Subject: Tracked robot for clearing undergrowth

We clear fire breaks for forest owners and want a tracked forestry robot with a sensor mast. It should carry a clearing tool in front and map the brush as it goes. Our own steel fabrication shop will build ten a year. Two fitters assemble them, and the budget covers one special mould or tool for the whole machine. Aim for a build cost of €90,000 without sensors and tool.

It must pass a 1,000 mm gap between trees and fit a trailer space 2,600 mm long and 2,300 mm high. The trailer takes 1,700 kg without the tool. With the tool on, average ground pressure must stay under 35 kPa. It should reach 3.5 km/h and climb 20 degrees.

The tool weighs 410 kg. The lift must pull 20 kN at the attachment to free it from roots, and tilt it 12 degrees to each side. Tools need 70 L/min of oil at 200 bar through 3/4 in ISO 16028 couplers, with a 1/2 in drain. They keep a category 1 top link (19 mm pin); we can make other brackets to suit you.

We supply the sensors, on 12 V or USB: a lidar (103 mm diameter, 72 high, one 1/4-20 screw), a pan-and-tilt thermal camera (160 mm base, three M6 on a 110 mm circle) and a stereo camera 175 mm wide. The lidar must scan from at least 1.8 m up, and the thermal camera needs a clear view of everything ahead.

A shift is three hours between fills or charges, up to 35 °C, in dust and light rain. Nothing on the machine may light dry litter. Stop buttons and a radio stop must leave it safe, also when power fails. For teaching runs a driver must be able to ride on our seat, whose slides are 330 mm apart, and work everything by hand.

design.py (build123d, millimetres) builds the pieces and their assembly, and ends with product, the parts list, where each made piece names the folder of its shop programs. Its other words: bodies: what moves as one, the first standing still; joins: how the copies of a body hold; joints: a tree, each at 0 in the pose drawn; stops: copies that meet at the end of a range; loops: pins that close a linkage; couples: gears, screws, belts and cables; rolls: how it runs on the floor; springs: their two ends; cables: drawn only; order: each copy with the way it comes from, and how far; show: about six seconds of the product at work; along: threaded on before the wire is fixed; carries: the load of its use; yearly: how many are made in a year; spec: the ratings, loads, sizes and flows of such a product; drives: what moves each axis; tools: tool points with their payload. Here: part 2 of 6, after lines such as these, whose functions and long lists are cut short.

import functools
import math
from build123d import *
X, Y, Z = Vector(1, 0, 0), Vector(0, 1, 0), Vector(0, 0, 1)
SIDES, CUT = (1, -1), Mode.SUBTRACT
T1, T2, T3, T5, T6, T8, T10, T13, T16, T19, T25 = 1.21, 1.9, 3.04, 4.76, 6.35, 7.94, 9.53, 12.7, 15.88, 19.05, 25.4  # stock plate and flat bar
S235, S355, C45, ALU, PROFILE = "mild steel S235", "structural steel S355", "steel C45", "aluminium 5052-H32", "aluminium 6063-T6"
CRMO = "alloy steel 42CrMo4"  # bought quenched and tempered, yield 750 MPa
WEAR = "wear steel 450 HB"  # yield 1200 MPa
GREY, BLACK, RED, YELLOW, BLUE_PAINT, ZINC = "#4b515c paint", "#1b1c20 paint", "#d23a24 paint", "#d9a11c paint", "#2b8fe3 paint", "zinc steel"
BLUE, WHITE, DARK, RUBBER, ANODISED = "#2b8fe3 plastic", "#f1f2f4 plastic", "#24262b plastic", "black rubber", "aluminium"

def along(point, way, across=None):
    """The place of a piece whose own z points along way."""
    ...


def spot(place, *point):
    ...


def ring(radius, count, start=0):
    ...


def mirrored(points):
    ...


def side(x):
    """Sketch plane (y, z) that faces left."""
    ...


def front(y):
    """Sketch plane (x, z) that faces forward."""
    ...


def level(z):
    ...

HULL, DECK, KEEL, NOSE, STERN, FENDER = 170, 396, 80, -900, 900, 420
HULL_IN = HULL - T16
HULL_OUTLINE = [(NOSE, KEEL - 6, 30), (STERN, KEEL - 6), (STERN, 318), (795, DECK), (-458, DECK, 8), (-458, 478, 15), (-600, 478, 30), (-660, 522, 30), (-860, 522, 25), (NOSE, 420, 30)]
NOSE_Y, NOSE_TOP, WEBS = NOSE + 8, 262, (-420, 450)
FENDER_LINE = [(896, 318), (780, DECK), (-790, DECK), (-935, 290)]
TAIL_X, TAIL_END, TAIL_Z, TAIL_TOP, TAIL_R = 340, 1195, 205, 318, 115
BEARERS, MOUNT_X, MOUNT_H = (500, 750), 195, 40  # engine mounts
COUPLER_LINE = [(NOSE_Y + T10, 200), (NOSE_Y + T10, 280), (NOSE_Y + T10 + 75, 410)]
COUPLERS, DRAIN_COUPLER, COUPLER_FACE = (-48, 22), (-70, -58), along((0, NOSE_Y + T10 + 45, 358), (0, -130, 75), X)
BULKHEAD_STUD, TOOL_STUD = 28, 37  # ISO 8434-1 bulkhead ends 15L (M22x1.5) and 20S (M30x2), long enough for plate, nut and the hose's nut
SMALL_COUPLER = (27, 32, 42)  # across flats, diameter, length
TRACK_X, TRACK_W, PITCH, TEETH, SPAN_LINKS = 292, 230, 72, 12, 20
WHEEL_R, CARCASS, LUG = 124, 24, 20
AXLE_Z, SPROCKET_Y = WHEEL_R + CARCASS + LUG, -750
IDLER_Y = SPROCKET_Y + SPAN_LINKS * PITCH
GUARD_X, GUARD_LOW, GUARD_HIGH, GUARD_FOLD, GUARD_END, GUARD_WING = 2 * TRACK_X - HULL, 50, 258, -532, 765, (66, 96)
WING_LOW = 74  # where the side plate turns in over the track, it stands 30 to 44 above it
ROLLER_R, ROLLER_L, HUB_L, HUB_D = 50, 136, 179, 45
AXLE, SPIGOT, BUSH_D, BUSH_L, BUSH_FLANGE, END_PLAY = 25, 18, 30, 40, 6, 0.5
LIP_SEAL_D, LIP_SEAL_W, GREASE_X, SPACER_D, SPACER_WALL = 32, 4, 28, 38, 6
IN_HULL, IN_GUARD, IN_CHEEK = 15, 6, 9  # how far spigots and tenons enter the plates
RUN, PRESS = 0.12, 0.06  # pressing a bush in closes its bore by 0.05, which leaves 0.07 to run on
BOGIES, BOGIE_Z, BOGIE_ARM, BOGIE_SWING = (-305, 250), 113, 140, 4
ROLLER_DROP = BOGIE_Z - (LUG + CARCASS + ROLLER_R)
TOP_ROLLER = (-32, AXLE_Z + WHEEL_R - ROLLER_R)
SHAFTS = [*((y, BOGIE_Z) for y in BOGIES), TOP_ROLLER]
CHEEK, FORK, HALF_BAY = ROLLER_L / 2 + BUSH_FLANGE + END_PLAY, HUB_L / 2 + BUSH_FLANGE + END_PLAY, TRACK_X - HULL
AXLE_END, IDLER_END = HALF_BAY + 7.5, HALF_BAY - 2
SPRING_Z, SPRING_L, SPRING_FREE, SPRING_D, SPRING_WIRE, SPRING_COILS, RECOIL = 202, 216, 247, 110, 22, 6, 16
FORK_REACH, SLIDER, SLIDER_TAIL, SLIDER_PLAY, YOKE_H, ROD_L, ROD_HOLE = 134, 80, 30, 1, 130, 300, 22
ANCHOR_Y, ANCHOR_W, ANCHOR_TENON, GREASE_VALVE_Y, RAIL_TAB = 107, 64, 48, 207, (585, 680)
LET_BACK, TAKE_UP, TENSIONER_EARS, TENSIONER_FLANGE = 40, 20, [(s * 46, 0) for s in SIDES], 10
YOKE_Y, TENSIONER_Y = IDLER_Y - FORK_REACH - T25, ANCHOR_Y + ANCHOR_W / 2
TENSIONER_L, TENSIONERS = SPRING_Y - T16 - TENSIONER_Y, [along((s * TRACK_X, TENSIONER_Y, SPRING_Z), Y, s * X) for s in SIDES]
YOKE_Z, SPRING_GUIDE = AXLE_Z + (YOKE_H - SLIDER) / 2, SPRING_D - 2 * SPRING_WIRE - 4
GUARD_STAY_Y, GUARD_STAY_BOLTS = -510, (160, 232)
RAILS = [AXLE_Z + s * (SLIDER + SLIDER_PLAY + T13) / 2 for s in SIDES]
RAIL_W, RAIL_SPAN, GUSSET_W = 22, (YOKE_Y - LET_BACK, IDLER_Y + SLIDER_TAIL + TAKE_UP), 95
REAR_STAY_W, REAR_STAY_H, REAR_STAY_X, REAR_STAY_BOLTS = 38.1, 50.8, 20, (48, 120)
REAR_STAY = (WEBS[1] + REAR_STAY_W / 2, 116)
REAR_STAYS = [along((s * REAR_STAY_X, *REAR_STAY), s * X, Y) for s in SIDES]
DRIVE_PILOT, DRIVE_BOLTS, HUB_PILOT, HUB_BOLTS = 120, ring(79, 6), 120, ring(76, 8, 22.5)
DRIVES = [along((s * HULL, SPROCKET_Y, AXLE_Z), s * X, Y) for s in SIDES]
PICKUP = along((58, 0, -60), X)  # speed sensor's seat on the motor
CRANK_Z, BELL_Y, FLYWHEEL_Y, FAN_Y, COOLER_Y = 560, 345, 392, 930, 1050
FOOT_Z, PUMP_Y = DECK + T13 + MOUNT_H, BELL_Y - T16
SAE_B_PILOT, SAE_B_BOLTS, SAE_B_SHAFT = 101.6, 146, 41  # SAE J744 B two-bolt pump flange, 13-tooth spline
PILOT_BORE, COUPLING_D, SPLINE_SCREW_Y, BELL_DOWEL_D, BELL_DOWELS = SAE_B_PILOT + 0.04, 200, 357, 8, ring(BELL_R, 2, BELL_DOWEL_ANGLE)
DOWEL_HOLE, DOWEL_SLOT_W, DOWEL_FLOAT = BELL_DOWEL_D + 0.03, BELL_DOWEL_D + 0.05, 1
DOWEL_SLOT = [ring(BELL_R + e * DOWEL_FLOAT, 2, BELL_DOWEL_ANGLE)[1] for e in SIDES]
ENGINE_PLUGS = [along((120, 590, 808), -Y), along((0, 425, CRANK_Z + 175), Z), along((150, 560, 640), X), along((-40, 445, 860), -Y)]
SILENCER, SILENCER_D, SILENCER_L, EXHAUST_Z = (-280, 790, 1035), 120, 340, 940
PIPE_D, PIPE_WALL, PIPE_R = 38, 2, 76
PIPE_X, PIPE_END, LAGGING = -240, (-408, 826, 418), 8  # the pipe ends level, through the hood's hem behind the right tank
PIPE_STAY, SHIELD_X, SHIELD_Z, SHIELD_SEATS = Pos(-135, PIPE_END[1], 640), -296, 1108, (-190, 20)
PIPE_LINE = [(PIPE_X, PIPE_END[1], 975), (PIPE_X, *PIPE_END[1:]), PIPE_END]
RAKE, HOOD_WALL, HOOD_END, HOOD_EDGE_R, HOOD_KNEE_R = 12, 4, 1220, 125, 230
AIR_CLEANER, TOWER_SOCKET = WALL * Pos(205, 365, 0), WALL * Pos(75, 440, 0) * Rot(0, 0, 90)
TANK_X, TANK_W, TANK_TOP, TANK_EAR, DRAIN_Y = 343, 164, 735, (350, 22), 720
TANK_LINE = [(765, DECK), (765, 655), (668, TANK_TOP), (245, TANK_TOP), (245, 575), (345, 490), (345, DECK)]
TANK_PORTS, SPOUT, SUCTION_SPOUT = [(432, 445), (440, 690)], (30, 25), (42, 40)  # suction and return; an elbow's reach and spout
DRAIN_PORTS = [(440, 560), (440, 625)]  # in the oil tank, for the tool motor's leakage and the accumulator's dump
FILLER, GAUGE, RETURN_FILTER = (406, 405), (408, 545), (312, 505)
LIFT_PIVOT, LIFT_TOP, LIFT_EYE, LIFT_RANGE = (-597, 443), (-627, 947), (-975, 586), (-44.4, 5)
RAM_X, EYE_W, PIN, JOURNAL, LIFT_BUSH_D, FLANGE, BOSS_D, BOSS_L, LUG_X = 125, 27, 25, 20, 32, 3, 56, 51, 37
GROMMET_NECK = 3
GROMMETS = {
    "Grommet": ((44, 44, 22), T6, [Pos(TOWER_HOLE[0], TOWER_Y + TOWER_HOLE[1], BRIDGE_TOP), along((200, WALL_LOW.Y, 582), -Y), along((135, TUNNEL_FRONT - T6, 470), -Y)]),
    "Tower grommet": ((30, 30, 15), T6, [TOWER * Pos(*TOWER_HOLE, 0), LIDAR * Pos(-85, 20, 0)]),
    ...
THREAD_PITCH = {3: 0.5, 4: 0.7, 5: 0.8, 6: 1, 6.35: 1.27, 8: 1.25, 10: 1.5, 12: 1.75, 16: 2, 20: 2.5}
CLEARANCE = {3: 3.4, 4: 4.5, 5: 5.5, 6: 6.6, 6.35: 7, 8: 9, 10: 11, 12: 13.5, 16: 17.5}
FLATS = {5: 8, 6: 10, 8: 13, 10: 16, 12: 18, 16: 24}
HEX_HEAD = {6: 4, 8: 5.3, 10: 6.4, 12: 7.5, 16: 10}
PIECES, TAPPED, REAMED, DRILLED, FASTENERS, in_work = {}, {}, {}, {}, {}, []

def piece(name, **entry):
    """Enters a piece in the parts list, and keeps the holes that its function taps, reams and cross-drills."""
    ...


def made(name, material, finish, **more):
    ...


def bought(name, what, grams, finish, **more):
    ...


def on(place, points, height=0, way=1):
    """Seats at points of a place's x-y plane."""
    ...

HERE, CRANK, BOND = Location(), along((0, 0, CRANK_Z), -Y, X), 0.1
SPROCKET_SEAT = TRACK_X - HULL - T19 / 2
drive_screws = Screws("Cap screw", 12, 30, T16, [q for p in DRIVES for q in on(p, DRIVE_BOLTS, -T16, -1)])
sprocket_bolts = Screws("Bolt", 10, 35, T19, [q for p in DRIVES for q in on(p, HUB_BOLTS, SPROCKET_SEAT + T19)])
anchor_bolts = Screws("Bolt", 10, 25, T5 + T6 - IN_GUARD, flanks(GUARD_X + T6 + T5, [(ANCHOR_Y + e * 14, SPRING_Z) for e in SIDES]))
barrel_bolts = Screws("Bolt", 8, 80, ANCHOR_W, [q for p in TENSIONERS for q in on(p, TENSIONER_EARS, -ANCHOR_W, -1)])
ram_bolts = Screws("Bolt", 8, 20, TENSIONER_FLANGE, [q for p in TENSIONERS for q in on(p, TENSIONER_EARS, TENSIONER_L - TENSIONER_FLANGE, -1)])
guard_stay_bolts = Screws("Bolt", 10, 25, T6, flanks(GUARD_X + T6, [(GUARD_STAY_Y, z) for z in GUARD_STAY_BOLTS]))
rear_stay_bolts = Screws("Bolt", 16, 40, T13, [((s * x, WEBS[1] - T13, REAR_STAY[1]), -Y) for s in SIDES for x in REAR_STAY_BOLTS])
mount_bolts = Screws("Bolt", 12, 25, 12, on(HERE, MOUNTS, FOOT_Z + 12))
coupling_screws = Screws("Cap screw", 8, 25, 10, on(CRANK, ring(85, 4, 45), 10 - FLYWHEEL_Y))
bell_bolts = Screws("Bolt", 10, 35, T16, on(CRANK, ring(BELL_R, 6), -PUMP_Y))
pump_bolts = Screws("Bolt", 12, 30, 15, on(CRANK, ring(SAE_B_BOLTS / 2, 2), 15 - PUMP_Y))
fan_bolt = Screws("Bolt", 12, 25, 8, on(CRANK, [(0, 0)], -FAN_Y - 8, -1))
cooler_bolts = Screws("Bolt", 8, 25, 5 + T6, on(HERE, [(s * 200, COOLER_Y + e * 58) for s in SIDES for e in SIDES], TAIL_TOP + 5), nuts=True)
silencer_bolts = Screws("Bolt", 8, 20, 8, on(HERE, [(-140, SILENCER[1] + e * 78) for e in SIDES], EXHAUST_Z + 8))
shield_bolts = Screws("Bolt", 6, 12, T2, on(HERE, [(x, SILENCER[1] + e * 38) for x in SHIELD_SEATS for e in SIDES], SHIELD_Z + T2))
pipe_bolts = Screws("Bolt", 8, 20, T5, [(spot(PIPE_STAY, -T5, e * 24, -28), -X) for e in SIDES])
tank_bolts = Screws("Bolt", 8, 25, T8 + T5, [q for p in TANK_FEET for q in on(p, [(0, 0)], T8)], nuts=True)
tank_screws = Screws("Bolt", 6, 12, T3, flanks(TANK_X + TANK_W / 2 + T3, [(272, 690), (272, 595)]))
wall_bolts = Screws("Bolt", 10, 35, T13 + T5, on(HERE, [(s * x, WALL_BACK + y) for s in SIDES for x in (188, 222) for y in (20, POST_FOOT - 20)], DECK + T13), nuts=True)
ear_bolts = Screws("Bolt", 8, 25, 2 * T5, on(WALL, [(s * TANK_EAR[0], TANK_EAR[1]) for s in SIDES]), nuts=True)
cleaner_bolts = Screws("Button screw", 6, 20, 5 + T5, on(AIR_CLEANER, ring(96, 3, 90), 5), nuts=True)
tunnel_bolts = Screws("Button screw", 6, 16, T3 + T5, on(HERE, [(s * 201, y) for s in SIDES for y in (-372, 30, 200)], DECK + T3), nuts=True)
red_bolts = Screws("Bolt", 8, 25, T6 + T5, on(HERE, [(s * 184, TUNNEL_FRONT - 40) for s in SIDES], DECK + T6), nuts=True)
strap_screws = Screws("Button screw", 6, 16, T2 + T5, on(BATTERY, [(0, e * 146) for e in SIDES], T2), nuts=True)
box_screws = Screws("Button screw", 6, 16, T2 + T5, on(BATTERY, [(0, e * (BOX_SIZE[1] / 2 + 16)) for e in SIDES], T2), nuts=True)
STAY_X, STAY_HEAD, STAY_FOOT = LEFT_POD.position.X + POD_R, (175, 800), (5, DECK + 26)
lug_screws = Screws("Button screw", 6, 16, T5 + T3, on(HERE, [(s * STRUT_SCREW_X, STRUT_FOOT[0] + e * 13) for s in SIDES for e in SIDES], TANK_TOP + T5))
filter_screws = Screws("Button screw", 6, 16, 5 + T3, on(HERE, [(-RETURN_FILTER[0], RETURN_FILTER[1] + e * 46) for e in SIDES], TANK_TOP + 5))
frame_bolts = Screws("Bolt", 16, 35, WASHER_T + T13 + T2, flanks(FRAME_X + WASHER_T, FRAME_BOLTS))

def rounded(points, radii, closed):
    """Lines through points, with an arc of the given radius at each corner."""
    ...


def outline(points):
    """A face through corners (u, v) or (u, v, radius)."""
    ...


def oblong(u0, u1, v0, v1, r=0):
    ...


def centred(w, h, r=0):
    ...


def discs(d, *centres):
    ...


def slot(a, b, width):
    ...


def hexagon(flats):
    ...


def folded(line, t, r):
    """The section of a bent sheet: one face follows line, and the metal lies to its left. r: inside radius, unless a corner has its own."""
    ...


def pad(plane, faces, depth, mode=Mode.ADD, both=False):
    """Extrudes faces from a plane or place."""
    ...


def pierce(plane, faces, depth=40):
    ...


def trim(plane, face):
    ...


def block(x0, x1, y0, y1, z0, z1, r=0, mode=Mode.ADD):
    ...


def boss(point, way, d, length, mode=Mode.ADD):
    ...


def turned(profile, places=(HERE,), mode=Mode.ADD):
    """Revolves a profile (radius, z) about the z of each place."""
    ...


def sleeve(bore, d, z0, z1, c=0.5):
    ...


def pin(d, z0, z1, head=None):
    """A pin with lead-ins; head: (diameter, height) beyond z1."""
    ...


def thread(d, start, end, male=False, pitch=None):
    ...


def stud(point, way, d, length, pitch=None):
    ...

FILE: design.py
def tapped(d, mouths, depth, blind=False, pitch=None):
    """Tapped holes at mouths (point, the way it faces); a blind one has the core drill's run-out and point."""
    step = pitch or THREAD_PITCH[d]
    core, floor = round(d - step + 0.01, 1) / 2, -depth - 3 * step
    tail = [(core, -depth), (core, floor), (0, floor - 0.6 * core)] if blind else [(0, -depth)]
    turned([(0, 0), (d / 2, 0), (d / 2, -depth), *tail], [along(p, w) for p, w in mouths], CUT)
    for p, w in mouths:
        thread(d, Vector(p), Vector(p) - Vector(w) * depth, pitch=pitch)


def tap(screws, through=None, at=HERE, which=slice(None)):
    """The threads that screws go into: through a wall, or blind."""
    depth = through or math.ceil(screws.length - screws.grip + 2 * THREAD_PITCH[screws.d])
    tapped(screws.d, [(p - w * screws.grip, w) for p, w in screws.seen(at)[which]], depth, blind=not through)


def clear(*fastenings, at=HERE, which=slice(None)):
    """Clearance holes for screws."""
    for screws in fastenings:
        with Locations([along(p - w * (screws.grip / 2), w) for p, w in screws.seen(at)[which]]):
            Cylinder(CLEARANCE[screws.d] / 2, screws.grip + 0.6, mode=CUT)


def ream(point, way, d, depth):
    boss(point, way, d, depth, CUT)
    REAMED[in_work[-1]].append({"d": d, "from": tuple(Vector(point)), "to": tuple(Vector(point) + way * depth)})


def cross_drill(point, way, d, depth):
    boss(point, way, d, depth, CUT)
    DRILLED[in_work[-1]].append({"d": d, "at": tuple(Vector(point)), "along": tuple(way), "depth": depth})


def opening(name, margin):
    w, h, r = GROMMETS[name][0]
    return discs(w + 2 * margin) if w == 2 * r else centred(w + 2 * margin, h + 2 * margin, r + margin)


def grommet(name):
    wall = GROMMETS[name][1]
    with BuildPart() as part:
        pad(level(0), opening(name, GROMMET_NECK + 3), 2)
        pad(level(-wall), opening(name, GROMMET_NECK), wall)
        pad(level(-wall - 2), opening(name, GROMMET_NECK + 1.2), 2)
        pierce(level(0), opening(name, 0))
    return part.part


def grommet_holes(name, *numbers, at=HERE):
    for k in numbers:
        pierce(at.inverse() * GROMMETS[name][2][k - 1], opening(name, GROMMET_NECK), GROMMETS[name][1] + 1)


def first(count):
    return slice(count)


# Hull
def gear_seats():
    """The bores of the cross shafts and the slots of guide rails and spring anchor, alike in hull side and side plate."""
    return [*discs(SPIGOT + 0.2, *SHAFTS), *(slot(*((y, z) for y in RAIL_TAB), T13 + 0.4) for z in RAILS), Pos(ANCHOR_Y, SPRING_Z) * centred(ANCHOR_TENON + 0.4, T19 + 0.6)]


@made("Hull side", S355, GREY)
def make_hull_side():
    with BuildPart() as part:
        left = Pos(HULL_IN, 0, 0)
        pad(side(0), outline(HULL_OUTLINE), T16)
        pierce(side(0), discs(DRIVE_PILOT + 0.4, (SPROCKET_Y, AXLE_Z)) + discs(PIN + 0.4, LIFT_PIVOT) + gear_seats())
        pierce(side(0), Pos(*REAR_STAY) * centred(REAR_STAY_W + 0.6, REAR_STAY_H + 0.6))
        clear(drive_screws, at=left)
        tap(frame_bolts, T16, left, first(3))
    return part.part


@made("Belly", S235, GREY)
def make_belly():
    with BuildPart() as part:
        pad(side(0), folded([(NOSE_Y, NOSE_TOP), (NOSE_Y, KEEL), (STERN, KEEL)], T10, 16), HULL_IN, both=True)
        pierce(level(KEEL), discs(40, (0, 625), (0, -560)))  # drains
        pierce(front(NOSE_Y), discs(11, *((x, NOSE_TOP - 18) for x in (-116, 0, 116))))
    return part.part


@made("Hull web", S355, GREY)
def make_hull_web():
    with BuildPart() as part:
        pad(front(0), oblong(-HULL_IN, HULL_IN, KEEL + T10, DECK - 12), T13)
        pierce(front(0), discs(30, (0, KEEL + T10)))
        grommet_holes("Web edging", 1, at=Pos(0, WEBS[0], 0))
        clear(rear_stay_bolts, at=Pos(0, WEBS[1], 0))
    return part.part


@made("Engine bearer", S355, GREY)
def make_engine_bearer():
    with BuildPart() as part:
        pad(level(0), centred(2 * MOUNT_X + 70, 70, 10), T13)
        tapped(12, on(HERE, [(s * MOUNT_X, 0) for s in SIDES], T13), T13)
    return part.part


@made("Pump bearer", S355, GREY)
def make_pump_bearer():  # takes the pump stack's overhang off its flange
    with BuildPart() as part:
        pad(level(0), centred(2 * HULL - 10, 70, 3), T13)
        tapped(12, [((0, 0, T13), Z)], T13)
    return part.part


@made("Tail wall", S355, GREY)
def make_tail_wall():
    with BuildPart() as part:
        pad(front(0), outline(mirrored([(HULL + 8, KEEL - 6, 5), (HULL + 8, 140, 20), (TAIL_X, TAIL_Z - T19), (TAIL_X, TAIL_TOP, 5)])), T13)
    return part.part


@made("Tail floor", S355, GREY)
def make_tail_floor():
    with BuildPart() as part:
        pad(level(0), outline(mirrored([(TAIL_X, STERN + T13), (TAIL_X, TAIL_END, TAIL_R + T8)])), T19)
        pierce(level(0), [slot((x - 40, 1155), (x + 40, 1155), 30) for x in (-150, 0, 150)])  # drains
    return part.part


@made("Tail skirt", S235, GREY)
def make_tail_skirt():
    with BuildPart() as part:
        pad(level(0), folded(mirrored([(TAIL_X, STERN + T13), (TAIL_X, TAIL_END)]), T8, TAIL_R), TAIL_TOP - TAIL_Z)
    return part.part


@made("Cooler stand", S235, GREY)
def make_cooler_stand():
    with BuildPart() as part:
        pad(side(0), folded(mirrored([(88, TAIL_Z), (88, TAIL_TOP)]), T6, 8), 30, both=True)
        clear(cooler_bolts, at=Pos(200, COOLER_Y, 0))
    return part.part


def fender(s):
    with BuildPart() as part:
        pad(side(s * HULL), folded(FENDER_LINE, T5, 6), s * (FENDER - T5 - HULL))
        pierce(level(DECK), discs(44, (s * TANK_X, DRAIN_Y)), 10)
        clear(tank_bolts, wall_bolts, tunnel_bolts, red_bolts, strap_screws, box_screws)
    return part.part


@made("Left fender", S235, GREY)
def make_left_fender():
    return fender(1)


@made("Right fender", S235, GREY)
def make_right_fender():
    return fender(-1)


@made("Fender lip", S235, GREY)
def make_fender_lip():
    with BuildPart() as part:
        pad(side(0), folded(FENDER_LINE, 24, 3), T5)
    return part.part


@made("Stay lug", S235, GREY)
def make_stay_lug():
    with BuildPart() as part:
        pad(side(0), outline(mirrored([(25, 0), (14, 42, 10)])), T8)
        tapped(8, [((T8, 0, STAY_FOOT[1] - DECK), X)], T8)
    return part.part


@made("Coupler plate", S235, GREY)
def make_coupler_plate():
    with BuildPart() as part:
        pad(side(0), folded(COUPLER_LINE[::-1], T6, 8), 94, both=True)
        pierce(COUPLER_FACE, discs(30.4, *((x, 0) for x in COUPLERS)) + discs(22.4, DRAIN_COUPLER), 10)
    return part.part


def coupler(flats, d, length):
    pad(level(0), hexagon(flats), 19)
    turned([(0, 19), (d / 2 - 4, 19), (d / 2 - 4, 22), (d / 2, 22), (d / 2, length), (0, length)])


def dust_cap(d, z):
    turned([(0, z), (d / 2 - 3, z), (d / 2 - 3, z + 3), (d / 2 + 1, z + 3), (d / 2 + 1, z + 14, 3), (0, z + 14)])


def tool_coupler():
    with BuildPart() as part:
        coupler(41, 44, 54)
        dust_cap(44, 54)
        stud((0, 0, 0), -Z, 30, TOOL_STUD, 2)
    return part.part


@bought("Pressure coupler", "ISO 16028 flat-face coupler 3/4 in, 330 bar, 100 L/min, M30x2 bulkhead stud, red dust cap", 620, RED)
def make_pressure_coupler():
    return tool_coupler()


@bought("Return coupler", "ISO 16028 flat-face coupler 3/4 in, 330 bar, 100 L/min, M30x2 bulkhead stud, plain dust cap", 620, ZINC)
def make_return_coupler():
    return tool_coupler()


@bought("Drain coupler", "ISO 16028 flat-face coupler 1/2 in, M22x1.5 bulkhead stud, red dust cap", 190, RED)
def make_drain_coupler():  # takes the tool motor's leakage straight to the tank
    with BuildPart() as part:
        coupler(*SMALL_COUPLER)
        dust_cap(*SMALL_COUPLER[1:])
        stud((0, 0, 0), -Z, 22, BULKHEAD_STUD, 1.5)
    return part.part


def bulkhead_nut(d, pitch, flats, height):
    with BuildPart() as part:
        pad(level(0), hexagon(flats), height)
        tapped(d, [((0, 0, height), Z)], height, pitch=pitch)
    return part.part


@bought("Bulkhead nut", "steel bulkhead nut M22x1.5", 25, ZINC)
def make_bulkhead_nut():
    return bulkhead_nut(22, 1.5, 30, 7)


@bought("Coupler nut", "steel bulkhead nut M30x2", 50, ZINC)
def make_coupler_nut():
    return bulkhead_nut(30, 2, 41, 8)


# Running gear
def link(k):
    """The place of the track's k-th link on its inner face; z points outward."""
    half = SPAN_LINKS + TEETH // 2
    run = k % half
    centre = (SPROCKET_Y + IDLER_Y) / 2
    return Pos(0, centre, AXLE_Z) * Rot(180 * (k // half), 0, 0) * Pos(0, SPROCKET_Y - centre + PITCH * min(run, SPAN_LINKS), 0) * Rot(-360 / TEETH * max(run - SPAN_LINKS, 0), 0, 0) * Pos(0, 0, WHEEL_R)


@bought("Track", "rubber track 230 x 72 x 52 with steel links and cords", 78000, "#2c2a29 rubber", material="rubber")
def make_track():
    links = range(2 * SPAN_LINKS + TEETH)
    with BuildPart() as tread:
        extrude(side(16) * outline(mirrored([(24, CARCASS - 4), (12, CARCASS + LUG)])), TRACK_W / 2 - 16, dir=(1, 0.12, 0))
    with BuildPart() as guides:
        for x in (14, -30):
            pad(side(x), outline(mirrored([(15, 3), (8, -20)])), 16)
    with BuildPart() as part:
        ends = (SPROCKET_Y, AXLE_Z), (IDLER_Y, AXLE_Z)
        pad(side(0), slot(*ends, 2 * (WHEEL_R + CARCASS)), TRACK_W / 2, both=True)
        pierce(side(0), slot(*ends, 2 * WHEEL_R), TRACK_W)
        with Locations([link(k + shift) * Rot(0, 0, turn) * Pos(0, -6, 0) for k in links for shift, turn in ((0.25, 0), (0.75, 180))]):
            add(tread.part)
        with Locations([link(k + 0.5) for k in links]):
            add(guides.part)
        with Locations([link(k) for k in links]):
            Box(26, 40, 2 * CARCASS + 6, mode=CUT)
        split(bisect_by=Plane.XY)
    return part.part


TRACK_DRIVE = "planetary track drive 22:1 with 30 cc piston motor, 320 bar, spring-applied brake, taper bearings and face seal"


@bought("Drive case", TRACK_DRIVE, 21000, YELLOW)
def make_drive_case():  # motor, brake and hub carrier
    with BuildPart() as part:
        turned([(0, -140), (52, -140, 6), (52, -95), (57, -90), (57, -22), (DRIVE_PILOT / 2, -19), (DRIVE_PILOT / 2, 0), (90, 0), (90, 24, 2), (40, 24), (40, 92), (46, 92), (46, 100), (12.5, 100), (12.5, -25), (41, -25), (41, -100), (0, -100)])
        tap(drive_screws, 24, DRIVES[0], first(6))
        pad(PICKUP, discs(20), -6)
        tapped(12, on(PICKUP, [(0, 0)]), 18, pitch=1)
    return part.part


@bought("Drive rotor", TRACK_DRIVE, 3500, "steel")
def make_drive_rotor():  # piston barrel, shaft and sun
    with BuildPart() as part:
        turned([(0, -99.8), (40, -99.8), (40, -25.2), (12.45, -25.2), (12.45, 104), (18, 104), (18, 140), (0, 140)])
        pad(level(-85), discs(15, *ring(28, 9)), 60, CUT)
    return part.part


@bought("Drive hub", TRACK_DRIVE, 15000, BLACK)
def make_drive_hub():
    with BuildPart() as part:
        turned([(40.05, 24.3), (72, 24.3), (72, 84), (92, 86), (92, SPROCKET_SEAT), (HUB_PILOT / 2, SPROCKET_SEAT), (HUB_PILOT / 2, 168), (HUB_PILOT / 2 - 4, 172), (18.5, 172), (18.5, 101), (47, 101), (47, 91.8), (40.05, 91.8)])
        tap(sprocket_bolts, 26, DRIVES[0], first(8))
        tapped(42, [((0, 0, 172), Z)], 16, pitch=2)
    return part.part


@bought("Drive cap", TRACK_DRIVE, 900, YELLOW)
def make_drive_cap():
    with BuildPart() as part:
        turned([(0, 0), (44, 0), (40, 24, 8), (0, 26)])
        pad(level(16), hexagon(12), 12, CUT)
        stud((0, 0, 0), -Z, 42, 12, 2)
    return part.part


@made("Sprocket", WEAR, BLACK)
def make_sprocket():
    with BuildPart() as part:
        tooth = outline(mirrored([(18, WHEEL_R - 4), (8, WHEEL_R + 22, 5)]))
        pad(level(0), discs(2 * WHEEL_R), T19)
        pad(level(0), [Rot(0, 0, 360 * k / TEETH) * tooth for k in range(TEETH)], T19)
        pierce(level(0), discs(HUB_PILOT + 0.4) + discs(CLEARANCE[10], *HUB_BOLTS))
    return part.part


@bought("Speed sensor", "Hall speed sensor M12x1 with O-ring for the track motor's pick-up port, 12 V", 60, ZINC)
def make_speed_sensor():
    with BuildPart() as part:
        pad(level(0), hexagon(17), 8)
        boss((0, 0, 0), Z, 13, 30)
        stud((0, 0, 0), -Z, 12, 16.5, 1)
    return part.part


@made("Roller", C45, BLACK)
def make_roller():  # its waist clears the track's guide lugs
    with BuildPart() as part:
        a, h = BUSH_D / 2, ROLLER_L / 2
        half = [(26, 34), (ROLLER_R, 34), (ROLLER_R, h - 2), (ROLLER_R - 2, h), (a + 0.5, h), (a, h - 0.5)]
        turned(half + [(r, -z) for r, z in half[::-1]])
    return part.part


@made("Hub", S355, GREY)
def make_hub():  # of the bogies and idlers
    with BuildPart() as part:
        sleeve(BUSH_D, HUB_D, -HUB_L / 2, HUB_L / 2)
    return part.part


@made("Bush", "phosphor bronze", "bronze")
def make_bush():  # greased from the room between two of them; 18 kN on an idler is 10 MPa
    with BuildPart() as part:
        a, b, seal, end, floor = AXLE / 2, (BUSH_D + PRESS) / 2, LIP_SEAL_D / 2, BUSH_FLANGE - BUSH_L, BUSH_FLANGE - LIP_SEAL_W
        turned([(a, end), (b - 0.5, end), (b, end + 1.5), (b, 0), (21, 0), (21, BUSH_FLANGE), (seal + 0.4, BUSH_FLANGE), (seal, BUSH_FLANGE - 0.4), (seal, floor), (a, floor)])
    return part.part


@bought("Oil seal", "rotary shaft lip seal 25 x 32 x 4, steel-cased NBR", 2, RUBBER, material="rubber NBR")
def make_oil_seal():  # its lip faces outward, so fresh grease drives dirt out over the thrust face
    with BuildPart() as part:
        a, b = (AXLE - RUN) / 2, (LIP_SEAL_D + PRESS) / 2
        turned([(a + 1, 0), (b, 0), (b, LIP_SEAL_W), (b - 1.2, LIP_SEAL_W), (b - 1.2, 1.2), (a + 1.6, 1.2), (a + 0.7, 3.6), (a, 3.6), (a, 2.8)])
    return part.part


def nipple(z):
    """A cone grease nipple DIN 71412 that stands on z."""
    pad(level(z), hexagon(11), 3)
    turned([(0, z), (2.6, z), (2.6, z + 6), (3.25, z + 7.5), (2.2, z + 10), (0, z + 10)])


@bought("Grease nipple", "cone grease nipple DIN 71412 A M10x1", 7, ZINC)
def make_grease_nipple():
    with BuildPart() as part:
        nipple(0)
        stud((0, 0, 0), -Z, 10, 5.5, 1)
    return part.part


@bought("Grease bolt", "greasable hexagon bolt M12x25, 10.9, drilled through, with nipple", 38, ZINC)
def make_grease_bolt():
    with BuildPart() as part:
        pad(level(0), hexagon(FLATS[12]), HEX_HEAD[12])
        nipple(HEX_HEAD[12] - 3)
        stud((0, 0, 0), -Z, 12, 25)
        boss((0, 0, 0), -Z, 3, 25, CUT)
    return part.part


def axle(inner, outer, d, pitch, depth):
    """An axle about the track's middle; inner, outer: (shoulder, spigot's length). Grease goes from the thread in its outer end to the room between the bushes."""
    r, q, core = (AXLE - RUN) / 2, (SPIGOT - RUN) / 2, round(d - pitch + 0.01, 1) / 2
    low, high = ([(0, z + run), (q - 1, z + run), (q, z + run - 1), (q, z), (r - 0.5, z), (r, z - 0.5)] if run else [(0, z), (r - 1, z), (r, z - 1)] for z, run in (inner, outer))
    turned([(radius, -z) for radius, z in low] + high[::-1])
    turned([(0, GREASE_X - 2 - 0.6 * core), (core, GREASE_X - 2), (core, sum(outer)), (0, sum(outer))], mode=CUT)
    tapped(d, [((0, 0, sum(outer)), Z)], depth, pitch=pitch)
    cross_drill((0, AXLE / 2, GREASE_X), -Y, 3, AXLE / 2)


def cheek(hole):
    with BuildPart() as part:
        pad(side(0), outline([(0, 36, 60), *mirrored([(-BOGIE_ARM - 26, 24 - ROLLER_DROP, 18), (-BOGIE_ARM - 26, -25 - ROLLER_DROP, 18)])]), T10 / 2, both=True)
        pierce(side(0), discs(HUB_D + 0.3) + discs(hole, *((e * BOGIE_ARM, -ROLLER_DROP) for e in SIDES)))
    return part.part


@made("Inner cheek", S355, GREY)
def make_inner_cheek():
    return cheek(SPIGOT + 0.2)


@made("Outer cheek", S355, GREY)
def make_outer_cheek():
    return cheek(AXLE + 0.2)


@made("Roller axle", C45, ZINC)
def make_roller_axle():  # its outer end runs in a slot of the side plate, which limits the bogie
    with BuildPart() as part:
        axle((CHEEK, IN_CHEEK), (AXLE_END, 0), 10, 1, 9)
        tapped(12, [((0, 0, -CHEEK - IN_CHEEK), -Z)], 24, blind=True)
    return part.part


@made("Cross shaft", CRMO, ZINC)
def make_cross_shaft():  # 19.2 kN on a bogie bend it with 320 MPa, and its spigot bears on the side plate with 108 MPa
    with BuildPart() as part:
        axle((HALF_BAY, IN_HULL), (HALF_BAY, IN_GUARD), 12, THREAD_PITCH[12], 24)
        tapped(12, [((0, 0, -HALF_BAY - IN_HULL), -Z)], 28, blind=True)
    return part.part


@made("Bogie spacer", S235, ZINC)
def make_bogie_spacer():
    return spacer(SPACER_D, SPACER_WALL, HALF_BAY - FORK)


@made("Roller spacer", S235, ZINC)
def make_roller_spacer():
    return spacer(SPACER_D, SPACER_WALL, HALF_BAY - CHEEK)


def spacer(d, wall, length):
    with BuildPart() as part:
        with BuildSketch():
            Circle(d / 2)
            Circle(d / 2 - wall, mode=CUT)
        extrude(amount=length)
    return part.part


@made("Idler", S355, GREY)
def make_idler():
    with BuildPart() as part:
        pad(level(0), discs(2 * WHEEL_R), T19 / 2, both=True)
        pierce(level(0), discs(HUB_D + 0.3) + discs(40, *ring(72, 5)))  # mud holes
    return part.part


@made("Idler yoke", S355, GREY)
def make_idler_yoke():
    with BuildPart() as part:
        pad(level(0), centred(T25, YOKE_H), FORK, both=True)
        tapped(16, [((-T25 / 2, SPRING_Z - YOKE_Z, 0), -X)], T25)
    return part.part


@made("Idler slider", S355, GREY)
def make_idler_slider():
    with BuildPart() as part:
        block(-T25 / 2, T25 / 2, -SLIDER / 2, SLIDER / 2, -FORK_REACH - T25, SLIDER_TAIL)
        pierce(side(0), discs(AXLE))
        tapped(8, [((0, 0, SLIDER_TAIL), Z)], 20)
    return part.part


@made("Idler axle", CRMO, ZINC)
def make_idler_axle():
    with BuildPart() as part:
        axle((IDLER_END, 0), (IDLER_END, 0), 10, 1, 9)
    return part.part


@made("Guide rail", S355, GREY)
def make_guide_rail():  # set by its tab in the plate's slot, and welded against a gauge bar
    with BuildPart() as part:
        pad(level(-T13 / 2), [oblong(0, RAIL_W, *RAIL_SPAN, 2), oblong(-IN_GUARD, 2, *RAIL_TAB)], T13)
    return part.part


@made("Guide gusset", S355, GREY)
def make_guide_gusset():  # the side plate's lower rail, widened to take the idler's side load into the rear stay
    with BuildPart() as part:
        root, end = WEBS[1] + REAR_STAY_W, RAIL_SPAN[1]
        pad(level(-T13 / 2), [outline([(0, root), (GUSSET_W, root), (GUSSET_W, root + 20, 10), (RAIL_W, IDLER_Y, 40), (RAIL_W, end, 2), (0, end, 2)]), oblong(-IN_GUARD, 2, *RAIL_TAB)], T13)
    return part.part


@made("Rear stay", S355, GREY)
def make_rear_stay():  # a skid turn's 2.1 kN on the idler bend it with 40 MPa, and 19.2 kN on the rear bogie with 113
    with BuildPart() as part:
        pad(level(0), centred(REAR_STAY_W, REAR_STAY_H), GUARD_X - REAR_STAY_X)
        tap(rear_stay_bolts, REAR_STAY_W, REAR_STAYS[0], first(2))
    return part.part


@made("Spring anchor", S355, GREY)
def make_spring_anchor():  # tenoned into hull side and side plate; 160 MPa with the spring on its stop
    with BuildPart() as part:
        pad(level(-T19 / 2), [centred(2 * HALF_BAY, ANCHOR_W), oblong(-HALF_BAY - IN_HULL, HALF_BAY + IN_GUARD, -ANCHOR_TENON / 2, ANCHOR_TENON / 2)], T19)
        for x, _ in TENSIONER_EARS:
            cross_drill((x, -ANCHOR_W / 2, 0), Y, CLEARANCE[8], ANCHOR_W)
        tap(anchor_bolts, at=Pos(TRACK_X, ANCHOR_Y, SPRING_Z), which=first(2))
    return part.part


@made("Anchor cap", S235, ZINC)
def make_anchor_cap():
    with BuildPart() as part:
        pad(side(0), centred(66, 34, 4), T5)
        clear(anchor_bolts, at=Pos(GUARD_X + T6, ANCHOR_Y, SPRING_Z))
    return part.part


TENSIONER = "track tensioner grease cylinder 55 x 60, 300 bar, with fill and release valve"


@bought("Tensioner barrel", TENSIONER, 1700, BLACK)
def make_tensioner_barrel():  # a grease gun reaches its valve through the side plate
    with BuildPart() as part:
        mouth, gland, valve = TENSIONER_L - TENSIONER_FLANGE - LET_BACK, 32 + LET_BACK + TAKE_UP, along((HALF_BAY, 0, GREASE_VALVE_Y - TENSIONER_Y), X)
        turned([(0, 0), (33, 0), (33, mouth, 2), (25.05, mouth), (25.05, gland), (27.5, gland), (27.5, 12), (0, 12)])
        pad(level(0), [slot((s * 40, 0), ear, 20) for s, ear in zip(SIDES, TENSIONER_EARS)], 16)
        pad(level(0), slot(*TENSIONER_EARS, 20), 12)
        turned([(0, 29 - HALF_BAY), (11, 29 - HALF_BAY), (11, -8), (2.6, -8), (2.6, 12), (3.25, 13.5), (2.2, 16), (0, 16)], [valve])
        pad(valve, hexagon(19), 8, both=True)
        tap(barrel_bolts, 16, TENSIONERS[0], first(2))
    return part.part


@bought("Tensioner ram", TENSIONER, 1400, "chrome")
def make_tensioner_ram():  # hollow for the end of the tension rod
    with BuildPart() as part:
        piston = 12 + LET_BACK
        turned([(0, piston), (27.45, piston), (27.45, piston + 20), (25, piston + 20), (25, TENSIONER_L), (0, TENSIONER_L)])
        pad(level(TENSIONER_L - TENSIONER_FLANGE), slot(*TENSIONER_EARS, 20), TENSIONER_FLANGE)
        boss((0, 0, TENSIONER_L), -Z, 38, 64, CUT)
        clear(ram_bolts, at=TENSIONERS[0])
    return part.part


@made("Guard stay", S355, GREY)
def make_guard_stay():  # with the rear stay it carries the side plate, and so the bogie shafts' outer ends
    with BuildPart() as part:
        pad(front(0), oblong(-HALF_BAY, HALF_BAY, 140, 250), T19 / 2, both=True)
        tap(guard_stay_bolts, at=Pos(TRACK_X, GUARD_STAY_Y, 0), which=first(2))
    return part.part


@made("Recoil spring", "spring steel", BLACK)
def make_recoil_spring():
    return spacer(SPRING_D, SPRING_WIRE, SPRING_L)


@made("Spring seat", S235, GREY)
def make_spring_seat():  # the rod's nut and washer cage the spring between it and the yoke
    with BuildPart() as part:
        pad(level(0), discs(SPRING_D + 2), T16)
        pierce(level(0), discs(ROD_HOLE))
        tapped(8, on(HERE, TENSIONER_EARS, T16), T16)
    return part.part


@made("Spring guide", S235, GREY)
def make_spring_guide():  # ends the recoil against the yoke
    return spacer(SPRING_GUIDE, 4, SPRING_L - RECOIL)


@piece("Tension rod", bought=f"ROD M16x{ROD_L}")
def make_tension_rod():
    with BuildPart() as part:
        pin(16, -ROD_L, 0)
    return part.part


def axle_at(y, end, angle):
    return tuple(spot(Pos(0, y, BOGIE_Z) * Rot(angle, 0, 0), 0, end * BOGIE_ARM, -ROLLER_DROP))[1:]


@made("Left side plate", S355, GREY)
def make_left_side_plate():
    with BuildPart() as part:
        pad(level(GUARD_LOW), folded([(0, GUARD_END), (0, GUARD_FOLD), (-GUARD_WING[0], GUARD_FOLD - GUARD_WING[1])], T6, 8), GUARD_HIGH - GUARD_LOW)
        wing = along((0, GUARD_FOLD, 0), Vector(GUARD_WING).cross(Z), Vector(GUARD_WING))
        pad(side(0), discs(52, TOP_ROLLER), T6)
        pierce(wing, [outline([(-10, GUARD_HIGH), (-130, 95), (-130, 270), (-10, 270)]), outline([(-10, WING_LOW), (-130, WING_LOW + 16), (-130, 0), (-10, 0)])], 10)
        pierce(side(0), outline([(GUARD_FOLD + 22, GUARD_LOW), (GUARD_FOLD + 8, WING_LOW), (SPROCKET_Y, WING_LOW), (SPROCKET_Y, 0), (GUARD_FOLD + 22, 0)]), 100)
        pierce(side(0), outline([(600, GUARD_HIGH), (GUARD_END, GUARD_HIGH, 85), (GUARD_END, GUARD_LOW, 85), (600, GUARD_LOW), (600, 0), (STERN, 0), (STERN, DECK), (600, DECK)]))
        swing = BOGIE_SWING - math.degrees(2 / BOGIE_ARM)
        pierce(side(0), [slot(axle_at(y, e, -swing), axle_at(y, e, swing), AXLE + 4) for y in BOGIES for e in SIDES])
        pierce(side(0), slot((IDLER_Y - LET_BACK - RECOIL, AXLE_Z), (IDLER_Y + TAKE_UP, AXLE_Z), 18))  # the idler's grease nipple travels here
        pierce(side(0), gear_seats() + discs(36, (GREASE_VALVE_Y, SPRING_Z)) + discs(9, (GUARD_STAY_Y, 90)))
        pierce(side(0), [Pos(y + 8, 168) * outline(mirrored([(34, -14, 6), (30, 16, 14)])) for y in BOGIES])  # wash-out holes
        clear(guard_stay_bolts, at=Pos(GUARD_X, 0, 0))
    return part.part


@made("Right side plate", S355, GREY)
def make_right_side_plate():
    left = make_left_side_plate()
    with BuildPart() as part:
        mirror(left, Plane.YZ)
    return part.part


@made("End washer", S235, ZINC)
def make_end_washer():
    with BuildPart() as part:
        pad(level(0), discs(40), T5)
        pierce(level(0), discs(CLEARANCE[12]))
    return part.part


# Power train
ENGINE = "three-cylinder turbo diesel engine 1660 cc, 36 kW at 2600 rpm, with 12 V starter, 60 A alternator, stop solenoid, electronic governor, heat jackets on turbine and exhaust manifold, and senders for speed, oil pressure and coolant"
PUMPS = "pump stack SAE B: two 28 cc and one 32 cc piston pumps, 320 bar, 12 V proportional control, 16 cc charge pump and 6 cc gear pump on one G1 1/4 inlet, tail foot"


@bought("Engine mount", "bonded engine mount 60 x 40, M12 stud and M12 socket", 380, DARK)
def make_engine_mount():
    with BuildPart() as part:
        turned([(0, 0), (30, 0), (30, 4), (24, MOUNT_H / 2, 20), (30, MOUNT_H - 4), (30, MOUNT_H), (0, MOUNT_H)])
        stud((0, 0, 0), -Z, 12, 12)
        tapped(12, [((0, 0, MOUNT_H), Z)], 17)
    return part.part

@bought("Engine", ENGINE, 158000, "#39414a paint")
def make_engine():
    with BuildPart() as part:
        pad(front(870), outline(mirrored([(115, 470, 15), (125, 600, 40), (88, 680, 40), (88, 820)])), 400)  # crankcase
        block(-100, 100, 548, 702, 320, 470, 25)  # sump
        block(-98, 98, 475, 865, 820, 900, 12)  # head
        pad(front(850), outline(mirrored([(70, 900), (62, 955, 18)])), 360)  # rocker cover
        boss((0, 560, 955), Z, 42, 18)
        boss((0, BELL_Y, CRANK_Z), Y, 290, 125)  # flywheel housing
        for y in BEARERS:
            block(-MOUNT_X - 30, MOUNT_X + 30, y - 28, y + 28, FOOT_Z, FOOT_Z + 12, 10)
            pad(front(y + 8), outline(mirrored([(165, FOOT_Z + 12), (110, 530)])), 16)
        for y in (570, 670, 770):
            boss((-135, y, 860), X, 36, 270)  # ports
            boss((82, y, 900), Z, 16, 45)  # injectors
        boss((135, 535, 860), Y, 52, 270)  # inlet manifold
        boss((-135, 545, 860), Y, 48, 250)  # exhaust manifold
        boss((-135, 560, 860), Y, 62, 235)  # its heat jacket
        turned([(0, 0), (24, 0), (24, 25), (55, 25, 16), (55, 70, 16), (22, 70), (22, 95), (53, 95, 14), (53, 140, 14), (0, 140)], [along((-160, 560, 885), Y)])  # turbocharger, its turbine in a heat jacket
        block(-165, -115, 698, 882, 880, EXHAUST_Z, 12)
        boss((-165, 470, 640), Y, 84, 190)  # starter
        boss((165, 740, 745), Y, 125, 135)  # alternator
        block(80, 130, 790, 830, 700, 770)
        boss((110, 640, 590), X, 80, 105)  # oil filter
        block(85, 150, 530, 690, 690, 790, 10)  # injection pump
        block(98, 142, 605, 685, 790, 826, 6)  # governor actuator
        for place in ENGINE_PLUGS:
            pad(place, discs(20), -45)
        block(PIPE_STAY.position.X, -80, PIPE_END[1] - 38, PIPE_END[1] + 38, 595, 640, 4)  # pad for the pipe stay
        boss((0, 865, 850), Y, 50, 35)  # thermostat
        boss((0, BELL_Y, CRANK_Z), Y, 240, 118, CUT)
        boss((0, BELL_Y, CRANK_Z), Y, 50.1, 530, CUT)
        boss((0, SPLINE_SCREW_Y, CRANK_Z), Z, 16, 150, CUT)  # reaches the coupling's set screw
        clear(mount_bolts)
        tap(bell_bolts)
        tap(silencer_bolts)
        tap(pipe_bolts)
        pad(CRANK * Pos(0, 0, -BELL_Y), discs(BELL_DOWEL_D, *BELL_DOWELS), -15, CUT)
    return part.part


@bought("Crankshaft", ENGINE, 27000, "steel")
def make_crankshaft():  # with flywheel and pulley
    with BuildPart() as part:
        recess = COUPLING_D / 2 + 0.03  # centres the coupling
        turned([(0, FLYWHEEL_Y), (recess, FLYWHEEL_Y), (recess, FLYWHEEL_Y - 5), (115, FLYWHEEL_Y - 5), (115, 458), (35, 458), (35, 462.8), (25, 462.8), (25, 870.2), (60, 870.2), (60, 895), (28, 895), (28, FAN_Y), (0, FAN_Y)], [along((0, 0, CRANK_Z), Y)])
        boss((18, FAN_Y, CRANK_Z), Y, 6, 7)  # drives the fan
        tap(coupling_screws)
        tap(fan_bolt)
    return part.part


def spline(play):
    return outline([p for k in range(13) for r, a in ((9.4, -9), (11, -5), (11, 5), (9.4, 9)) for p in ring((r + play) / math.cos(math.radians(5)), 1, 90 + 360 * k / 13 + a)])


@bought("Coupling", "flywheel flange coupling, nylon flange and steel hub, SAE B 13-tooth spline", 1900, DARK)
def make_coupling():
    with BuildPart() as part:
        turned([(0, 0), (COUPLING_D / 2, 0), (COUPLING_D / 2, 10), (48, 10), (48, 22), (30, 22), (30, 50), (0, 50)], [CRANK * Pos(0, 0, -FLYWHEEL_Y)])
        pad(CRANK * Pos(0, 0, -FLYWHEEL_Y), spline(0.06), 50, CUT)
        clear(coupling_screws)
        tapped(8, on(HERE, [(0, SPLINE_SCREW_Y)], CRANK_Z + 30), 21)
    return part.part


@made("Pump plate", S355, GREY)
def make_pump_plate():  # its pilot bore, dowel hole and dowel slot, cut in one set-up, centre the pump on the crankshaft
    with BuildPart() as part:
        at = CRANK * Pos(0, 0, -BELL_Y)
        pad(level(0), discs(300), T16)
        pierce(level(0), [oblong(-100, 100, *sorted((s * 138, s * 160))) for s in SIDES])  # flats for the vise
        ream((0, 0, T16), -Z, PILOT_BORE, T16)
        ream((*BELL_DOWELS[0], T16), -Z, DOWEL_HOLE, T16)
        pierce(level(0), slot(*DOWEL_SLOT, DOWEL_SLOT_W))
        clear(bell_bolts, at=at)
        tap(pump_bolts, T16, at)
    return part.part


@piece("Bell dowel", bought=f"ISO2338 {BELL_DOWEL_D}x28")
def make_bell_dowel():
    with BuildPart() as part:
        pin(BELL_DOWEL_D, 0, 28)
    return part.part


@bought("Pump stack", PUMPS, 77000, BLACK)
def make_pump_stack():
    with BuildPart() as part:
        pad(level(0), outline([(112, 0, 18), (0, 72, 55), (-112, 0, 18), (0, -72, 55)]), 15)
        boss((0, 0, -9), Z, SAE_B_PILOT, 590)
        for z in (60, 235, 410):
            block(-72, 72, -72, 52, z, z + 160, 20)
            block(-35, 35, 52, 76, z + 40, z + 110, 4)  # servo control
            boss((-75, 62, z + 75), X, 30, 150)  # its two solenoids
        block(-45, 45, -52, 52, 580, 665, 25)  # gear pump
        boss((0, -40, 540), -X, 50, 134)  # inlet elbow
        boss((-108, -40, 540), -Z, 44, 42)
        block(-35, 35, FOOT_Z - CRANK_Z, -40, 570, 580)  # tail foot
        block(-35, 35, FOOT_Z - CRANK_Z, FOOT_Z - CRANK_Z + 12, 570, 660)
        turned([(0, -9), (12.55, -9), (12.55, 20), (20, 20), (20, 30), (12.55, 30), (12.55, 640), (0, 640)], mode=CUT)
        clear(pump_bolts, mount_bolts, at=CRANK * Pos(0, 0, -PUMP_Y))
    return part.part


@bought("Pump shaft", PUMPS, 2700, "steel")
def make_pump_shaft():
    with BuildPart() as part:
        turned([(0, -8), (12.5, -8), (12.5, 20.2), (19, 20.2), (19, 29.8), (12.5, 29.8), (12.5, 638), (0, 638)])
        pad(level(-SAE_B_SHAFT), spline(0), SAE_B_SHAFT - 8)
    return part.part


@bought("Fan", "engine fan 380 mm, seven blades", 1100, DARK)
def make_fan():
    with BuildPart() as part:
        turned([(CLEARANCE[12] / 2, 0), (55, 0), (55, 45), (49, 45), (49, 8), (CLEARANCE[12] / 2, 8)])
        with Locations([Rot(0, 0, 360 * k / 7) * Pos(119, 0, 24) * Rot(30, 0, 0) for k in range(7)]):
            Box(138, 66, 3)
        pierce(level(0), discs(6.2, (18, 0)), 9)
    return part.part


@bought("Cooler", "combined water and oil cooler 500 x 570 with fan shroud and 1 bar oil bypass", 27000, BLACK)
def make_cooler():
    with BuildPart() as part:
        block(-250, 250, -40, 40, 0, 590, 8)
        block(-230, 230, -70, 70, 0, 5, 6)
        pierce(front(0), [oblong(x - 4, x + 4, 60, 520) for x in range(-225, 226, 25)], 41)
        turned([(205, 39), (209, 39), (209, 100), (205, 100)], [along((0, 0, CRANK_Z - TAIL_TOP), -Y)])
        boss((0, 0, 590), Z, 48, 22)
        clear(cooler_bolts, at=Pos(0, COOLER_Y, TAIL_TOP))
    return part.part


@bought("Silencer", "double-skinned exhaust silencer 120 x 340 with spark arrester, shield saddles and outlet clamp", 6500, "stainless steel")
def make_silencer():
    with BuildPart() as part:
        turned([(0, 0), (SILENCER_D / 2, 0, 8), (SILENCER_D / 2, SILENCER_L, 8), (0, SILENCER_L)], [along(SILENCER, X)])
        turned([(PIPE_D / 2, -35), (22, -35), (22, 55), (0, 55), (0, 0), (PIPE_D / 2, 0)], [Pos(PIPE_LINE[0])])
        block(-165, -115, SILENCER[1] - 92, SILENCER[1] + 92, EXHAUST_Z, EXHAUST_Z + 8, 12)
        boss((-140, SILENCER[1], EXHAUST_Z), Z, 42, 50)
        for x in SHIELD_SEATS:
            block(x - 10, x + 10, SILENCER[1] - 48, SILENCER[1] + 48, SILENCER[2], SHIELD_Z, 4)
        clear(silencer_bolts)
        tap(shield_bolts, 14)
    return part.part


@made("Heat shield", ALU, ANODISED)
def make_heat_shield():  # stands between the hood and the silencer and turbine, with air on both sides
    with BuildPart() as part:
        pad(front(865), folded([(SHIELD_X, 900), (SHIELD_X, SHIELD_Z), (80, SHIELD_Z)], T2, 30), 255)
        clear(shield_bolts)
    return part.part


def bent(line, radius, d, wall=None):
    path = rounded([Vector(p) for p in line], [0, *[radius] * (len(line) - 2), 0], False)
    with BuildPart() as part:
        with BuildSketch(Plane(line[0], z_dir=Vector(line[1]) - Vector(line[0]))):
            Circle(d / 2)
            if wall:
                Circle(d / 2 - wall, mode=CUT)
        sweep(path=path)
    return part.part


@made("Tail pipe", "stainless steel 304", "stainless steel")
def make_tail_pipe():  # it hangs on the engine alone
    return bent(PIPE_LINE, PIPE_R, PIPE_D, PIPE_WALL)


@bought("Pipe lagging", "glass-fibre exhaust wrap with steel ties", 450, "#cfc8b8 plastic", material="felt")
def make_pipe_lagging():  # keeps the pipe's heat from hood and hoses
    return bent([Vector(PIPE_LINE[0]) - Z * 37, PIPE_LINE[1], Vector(PIPE_END) + X * 22], PIPE_R, PIPE_D + 2 * LAGGING, LAGGING)


@made("Pipe stay", S235, ZINC)
def make_pipe_stay():  # its eye holds the wrapped pipe and lets it grow
    with BuildPart() as part:
        reach = PIPE_X - PIPE_STAY.position.X
        pad(front(0), folded([(0, -42), (0, 0), (reach - 38, 0)], T5, 6), 38, both=True)
        trim(level(0), outline([(10, -38), (10, 38), (reach - 38, 38, 30), (reach - 38, -38, 30)]))
        pierce(level(0), discs(PIPE_D + 2 * LAGGING, (reach, 0)))
        clear(pipe_bolts, at=PIPE_STAY)
    return part.part


@bought("Cooler collar", "self-adhesive foam air duct", 220, DARK, material="foam")
def make_cooler_collar():  # leads the hot air to the holes in the hood's back
    with BuildPart() as part:
        pad(level(0), centred(460, 530, 30), HOOD_END - HOOD_WALL - COOLER_Y - 43)
        pierce(level(0), centred(430, 500, 15), 200)
    return part.part


CLEANER = "dry air cleaner 6 in with dust valve and bulkhead flange"


@bought("Air cleaner", CLEANER, 2300, DARK)
def make_air_cleaner():
    with BuildPart() as part:
        turned([(0, -250), (28, -250), (28, -215), (74, -215, 12), (74, 0), (86, 0), (86, 42), (89, 42), (89, 54), (82, 54), (78, 92, 10), (58, 92), (56, 96), (30, 96), (28, 93), (0, 93)])
        pad(level(0), [slot(a, b, 18) for a, b in zip(ring(84, 3, 90), ring(96, 3, 90))], 5)
        pad(level(54), [Rot(0, 0, a) * oblong(76, 85, -2, 2) for a in range(15, 360, 30)], 24)
        turned([(0, 70), (25, 70), (25, 118), (28, 118), (28, 135), (14, 150), (6, 178), (0, 178)], [along((0, 0, 64), -Y)])
        clear(cleaner_bolts, at=AIR_CLEANER)
    return part.part


@bought("Cleaner catch", CLEANER, 20, "#f0c814 plastic")
def make_cleaner_catch():
    with BuildPart() as part:
        pad(level(-14), outline(mirrored([(20, 0), (16, 13, 5)])), 40)
    return part.part


# Side tanks: fuel on the left, oil on the right
def tank_side():
    pad(side(0), outline([(*p, 7 if 0 < k < 4 else 0) for k, p in enumerate(TANK_LINE)]), T3 / 2, both=True)


@made("Tank outer side", S235, GREY)
def make_tank_outer_side():
    with BuildPart() as part:
        tank_side()
        clear(tank_screws, at=Pos(TANK_X + TANK_W / 2 + T3 / 2, 0, 0))
    return part.part


@made("Tank inner side", S235, GREY)
def make_tank_inner_side():
    with BuildPart() as part:
        tank_side()
        pierce(side(0), discs(24.2, *TANK_PORTS))
    return part.part


@made("Oil tank inner side", S235, GREY)
def make_oil_tank_inner_side():
    with BuildPart() as part:
        tank_side()
        pierce(side(0), discs(40.2, TANK_PORTS[0]) + discs(24.2, TANK_PORTS[1], *DRAIN_PORTS))
    return part.part


def elbow(bore, reach, spout):
    with BuildPart() as part:
        r = bore / 2
        turned([(0, -T3), (r + 3, -T3), (r + 3, 0), (r + 8, 0), (r + 8, reach + r + 9, 6), (0, reach + r + 9)])
        boss((0, 0, reach), X, bore + 8, spout)
        boss((0, 0, -T3), Z, bore, T3 + reach + r, CUT)
        boss((0, 0, reach), X, bore - 1, spout, CUT)
    return part.part


@bought("Tank outlet", "weld-in steel elbow G3/4", 180, "steel", material=S235)
def make_tank_outlet():
    return elbow(18, *SPOUT)


@bought("Suction elbow", "weld-in steel elbow G1 1/4", 560, "steel", material=S235)
def make_suction_elbow():  # charge and gear pump draw 57 L/min, 1.2 m/s in the 32 mm hose
    return elbow(34, *SUCTION_SPOUT)


def tank_top():
    pad(side(0), folded(TANK_LINE[:5], T3, 4), TANK_W / 2, both=True)


@made("Fuel tank top", S235, GREY)
def make_fuel_tank_top():
    with BuildPart() as part:
        tank_top()
        pierce(level(TANK_TOP), discs(28, (FILLER[0] - TANK_X, FILLER[1])), 5)
        pierce(level(TANK_TOP), discs(CLEARANCE[16], (GAUGE[0] - TANK_X, GAUGE[1])), 5)
        clear(lug_screws, at=Pos(TANK_X, 0, 0))
    return part.part


@made("Oil tank top", S235, GREY)
def make_oil_tank_top():
    with BuildPart() as part:
        tank_top()
        pierce(level(TANK_TOP), discs(62, (TANK_X - RETURN_FILTER[0], RETURN_FILTER[1])), 5)
        clear(filter_screws, lug_screws, at=Pos(-TANK_X, 0, 0))
    return part.part


@made("Tank floor", S235, GREY)
def make_tank_floor():
    with BuildPart() as part:
        lip = Vector(*TANK_LINE[4]) + (Vector(*TANK_LINE[5]) - Vector(*TANK_LINE[4])).normalized() * 3.6
        pad(side(0), folded([(lip.X, lip.Y), *TANK_LINE[5:], (TANK_LINE[0][0] - T3, DECK)], T3, 4), TANK_W / 2, both=True)
        pierce(level(DECK), discs(18, (0, DRAIN_Y)), 5)
    return part.part


@made("Tank foot", S235, GREY)
def make_tank_foot():
    with BuildPart() as part:
        pad(level(0), centred(40, 50, 2), T8)
        pierce(level(0), discs(CLEARANCE[8]))
    return part.part


@made("Tank ear", S235, GREY)
def make_tank_ear():
    with BuildPart() as part:
        y, z = behind_wall(TANK_EAR[1] + 16, 0)
        heel = y - (z - TANK_TOP) * math.tan(math.radians(RAKE))
        pad(side(0), folded([(y, z), (heel, TANK_TOP), (heel + 55, TANK_TOP)], T5, 6), 18, both=True)
        clear(ear_bolts, at=Pos(TANK_EAR[0], 0, 0))
    return part.part


@bought("Drain socket", "steel weld socket M16x1.5", 40, "steel", material=S235)
def make_drain_socket():
    with BuildPart() as part:
        pad(level(0), discs(28), 12)
        tapped(16, [((0, 0, 12), Z)], 12, pitch=1.5)
    return part.part


@bought("Drain plug", "screw plug DIN 908 M16x1.5 with sealing ring", 22, ZINC)
def make_drain_plug():
    with BuildPart() as part:
        pad(level(0), discs(21), 4)
        stud((0, 0, 0), -Z, 16, 12, 1.5)
        pad(level(-4), hexagon(8), 8, CUT)
    return part.part


@made("Gauge boss", S235, GREY)
def make_gauge_boss():
    with BuildPart() as part:
        pad(level(-T16), discs(32), T16)
        tapped(16, [((0, 0, 0), Z)], T16, pitch=1.5)
    return part.part


@bought("Tank boss", "blind steel weld boss M6", 18, "steel", material=S235)
def make_tank_boss():  # welded tight, so that no screw hole opens into a tank
    with BuildPart() as part:
        pad(level(-20), discs(14), 20)
        tapped(6, [((0, 0, 0), Z)], 12, blind=True)
    return part.part


@bought("Filler", "weld-on steel filler neck with vented cap", 420, BLACK, material=S235)
def make_filler():
    neck = bent([(0, 0, 0), (0, 0, 55), (14, -24, 85)], 30, 34, 3)
    with BuildPart() as part:
        add(neck)
        turned([(0, -2), (33, -2), (33, 24, 6), (0, 26)], [along((14, -24, 85), (14, -24, 30))])
    return part.part


@bought("Fuel gauge", "screw-in float gauge M16x1.5 with sealing ring", 150, ZINC)
def make_fuel_gauge():
    with BuildPart() as part:
        turned([(0, -300), (6, -300), (6, 0), (17, 0), (17, 14), (22, 14), (22, 34, 5), (0, 36)])
        stud((0, 0, 0), -Z, 16, 20, 1.5)
    return part.part
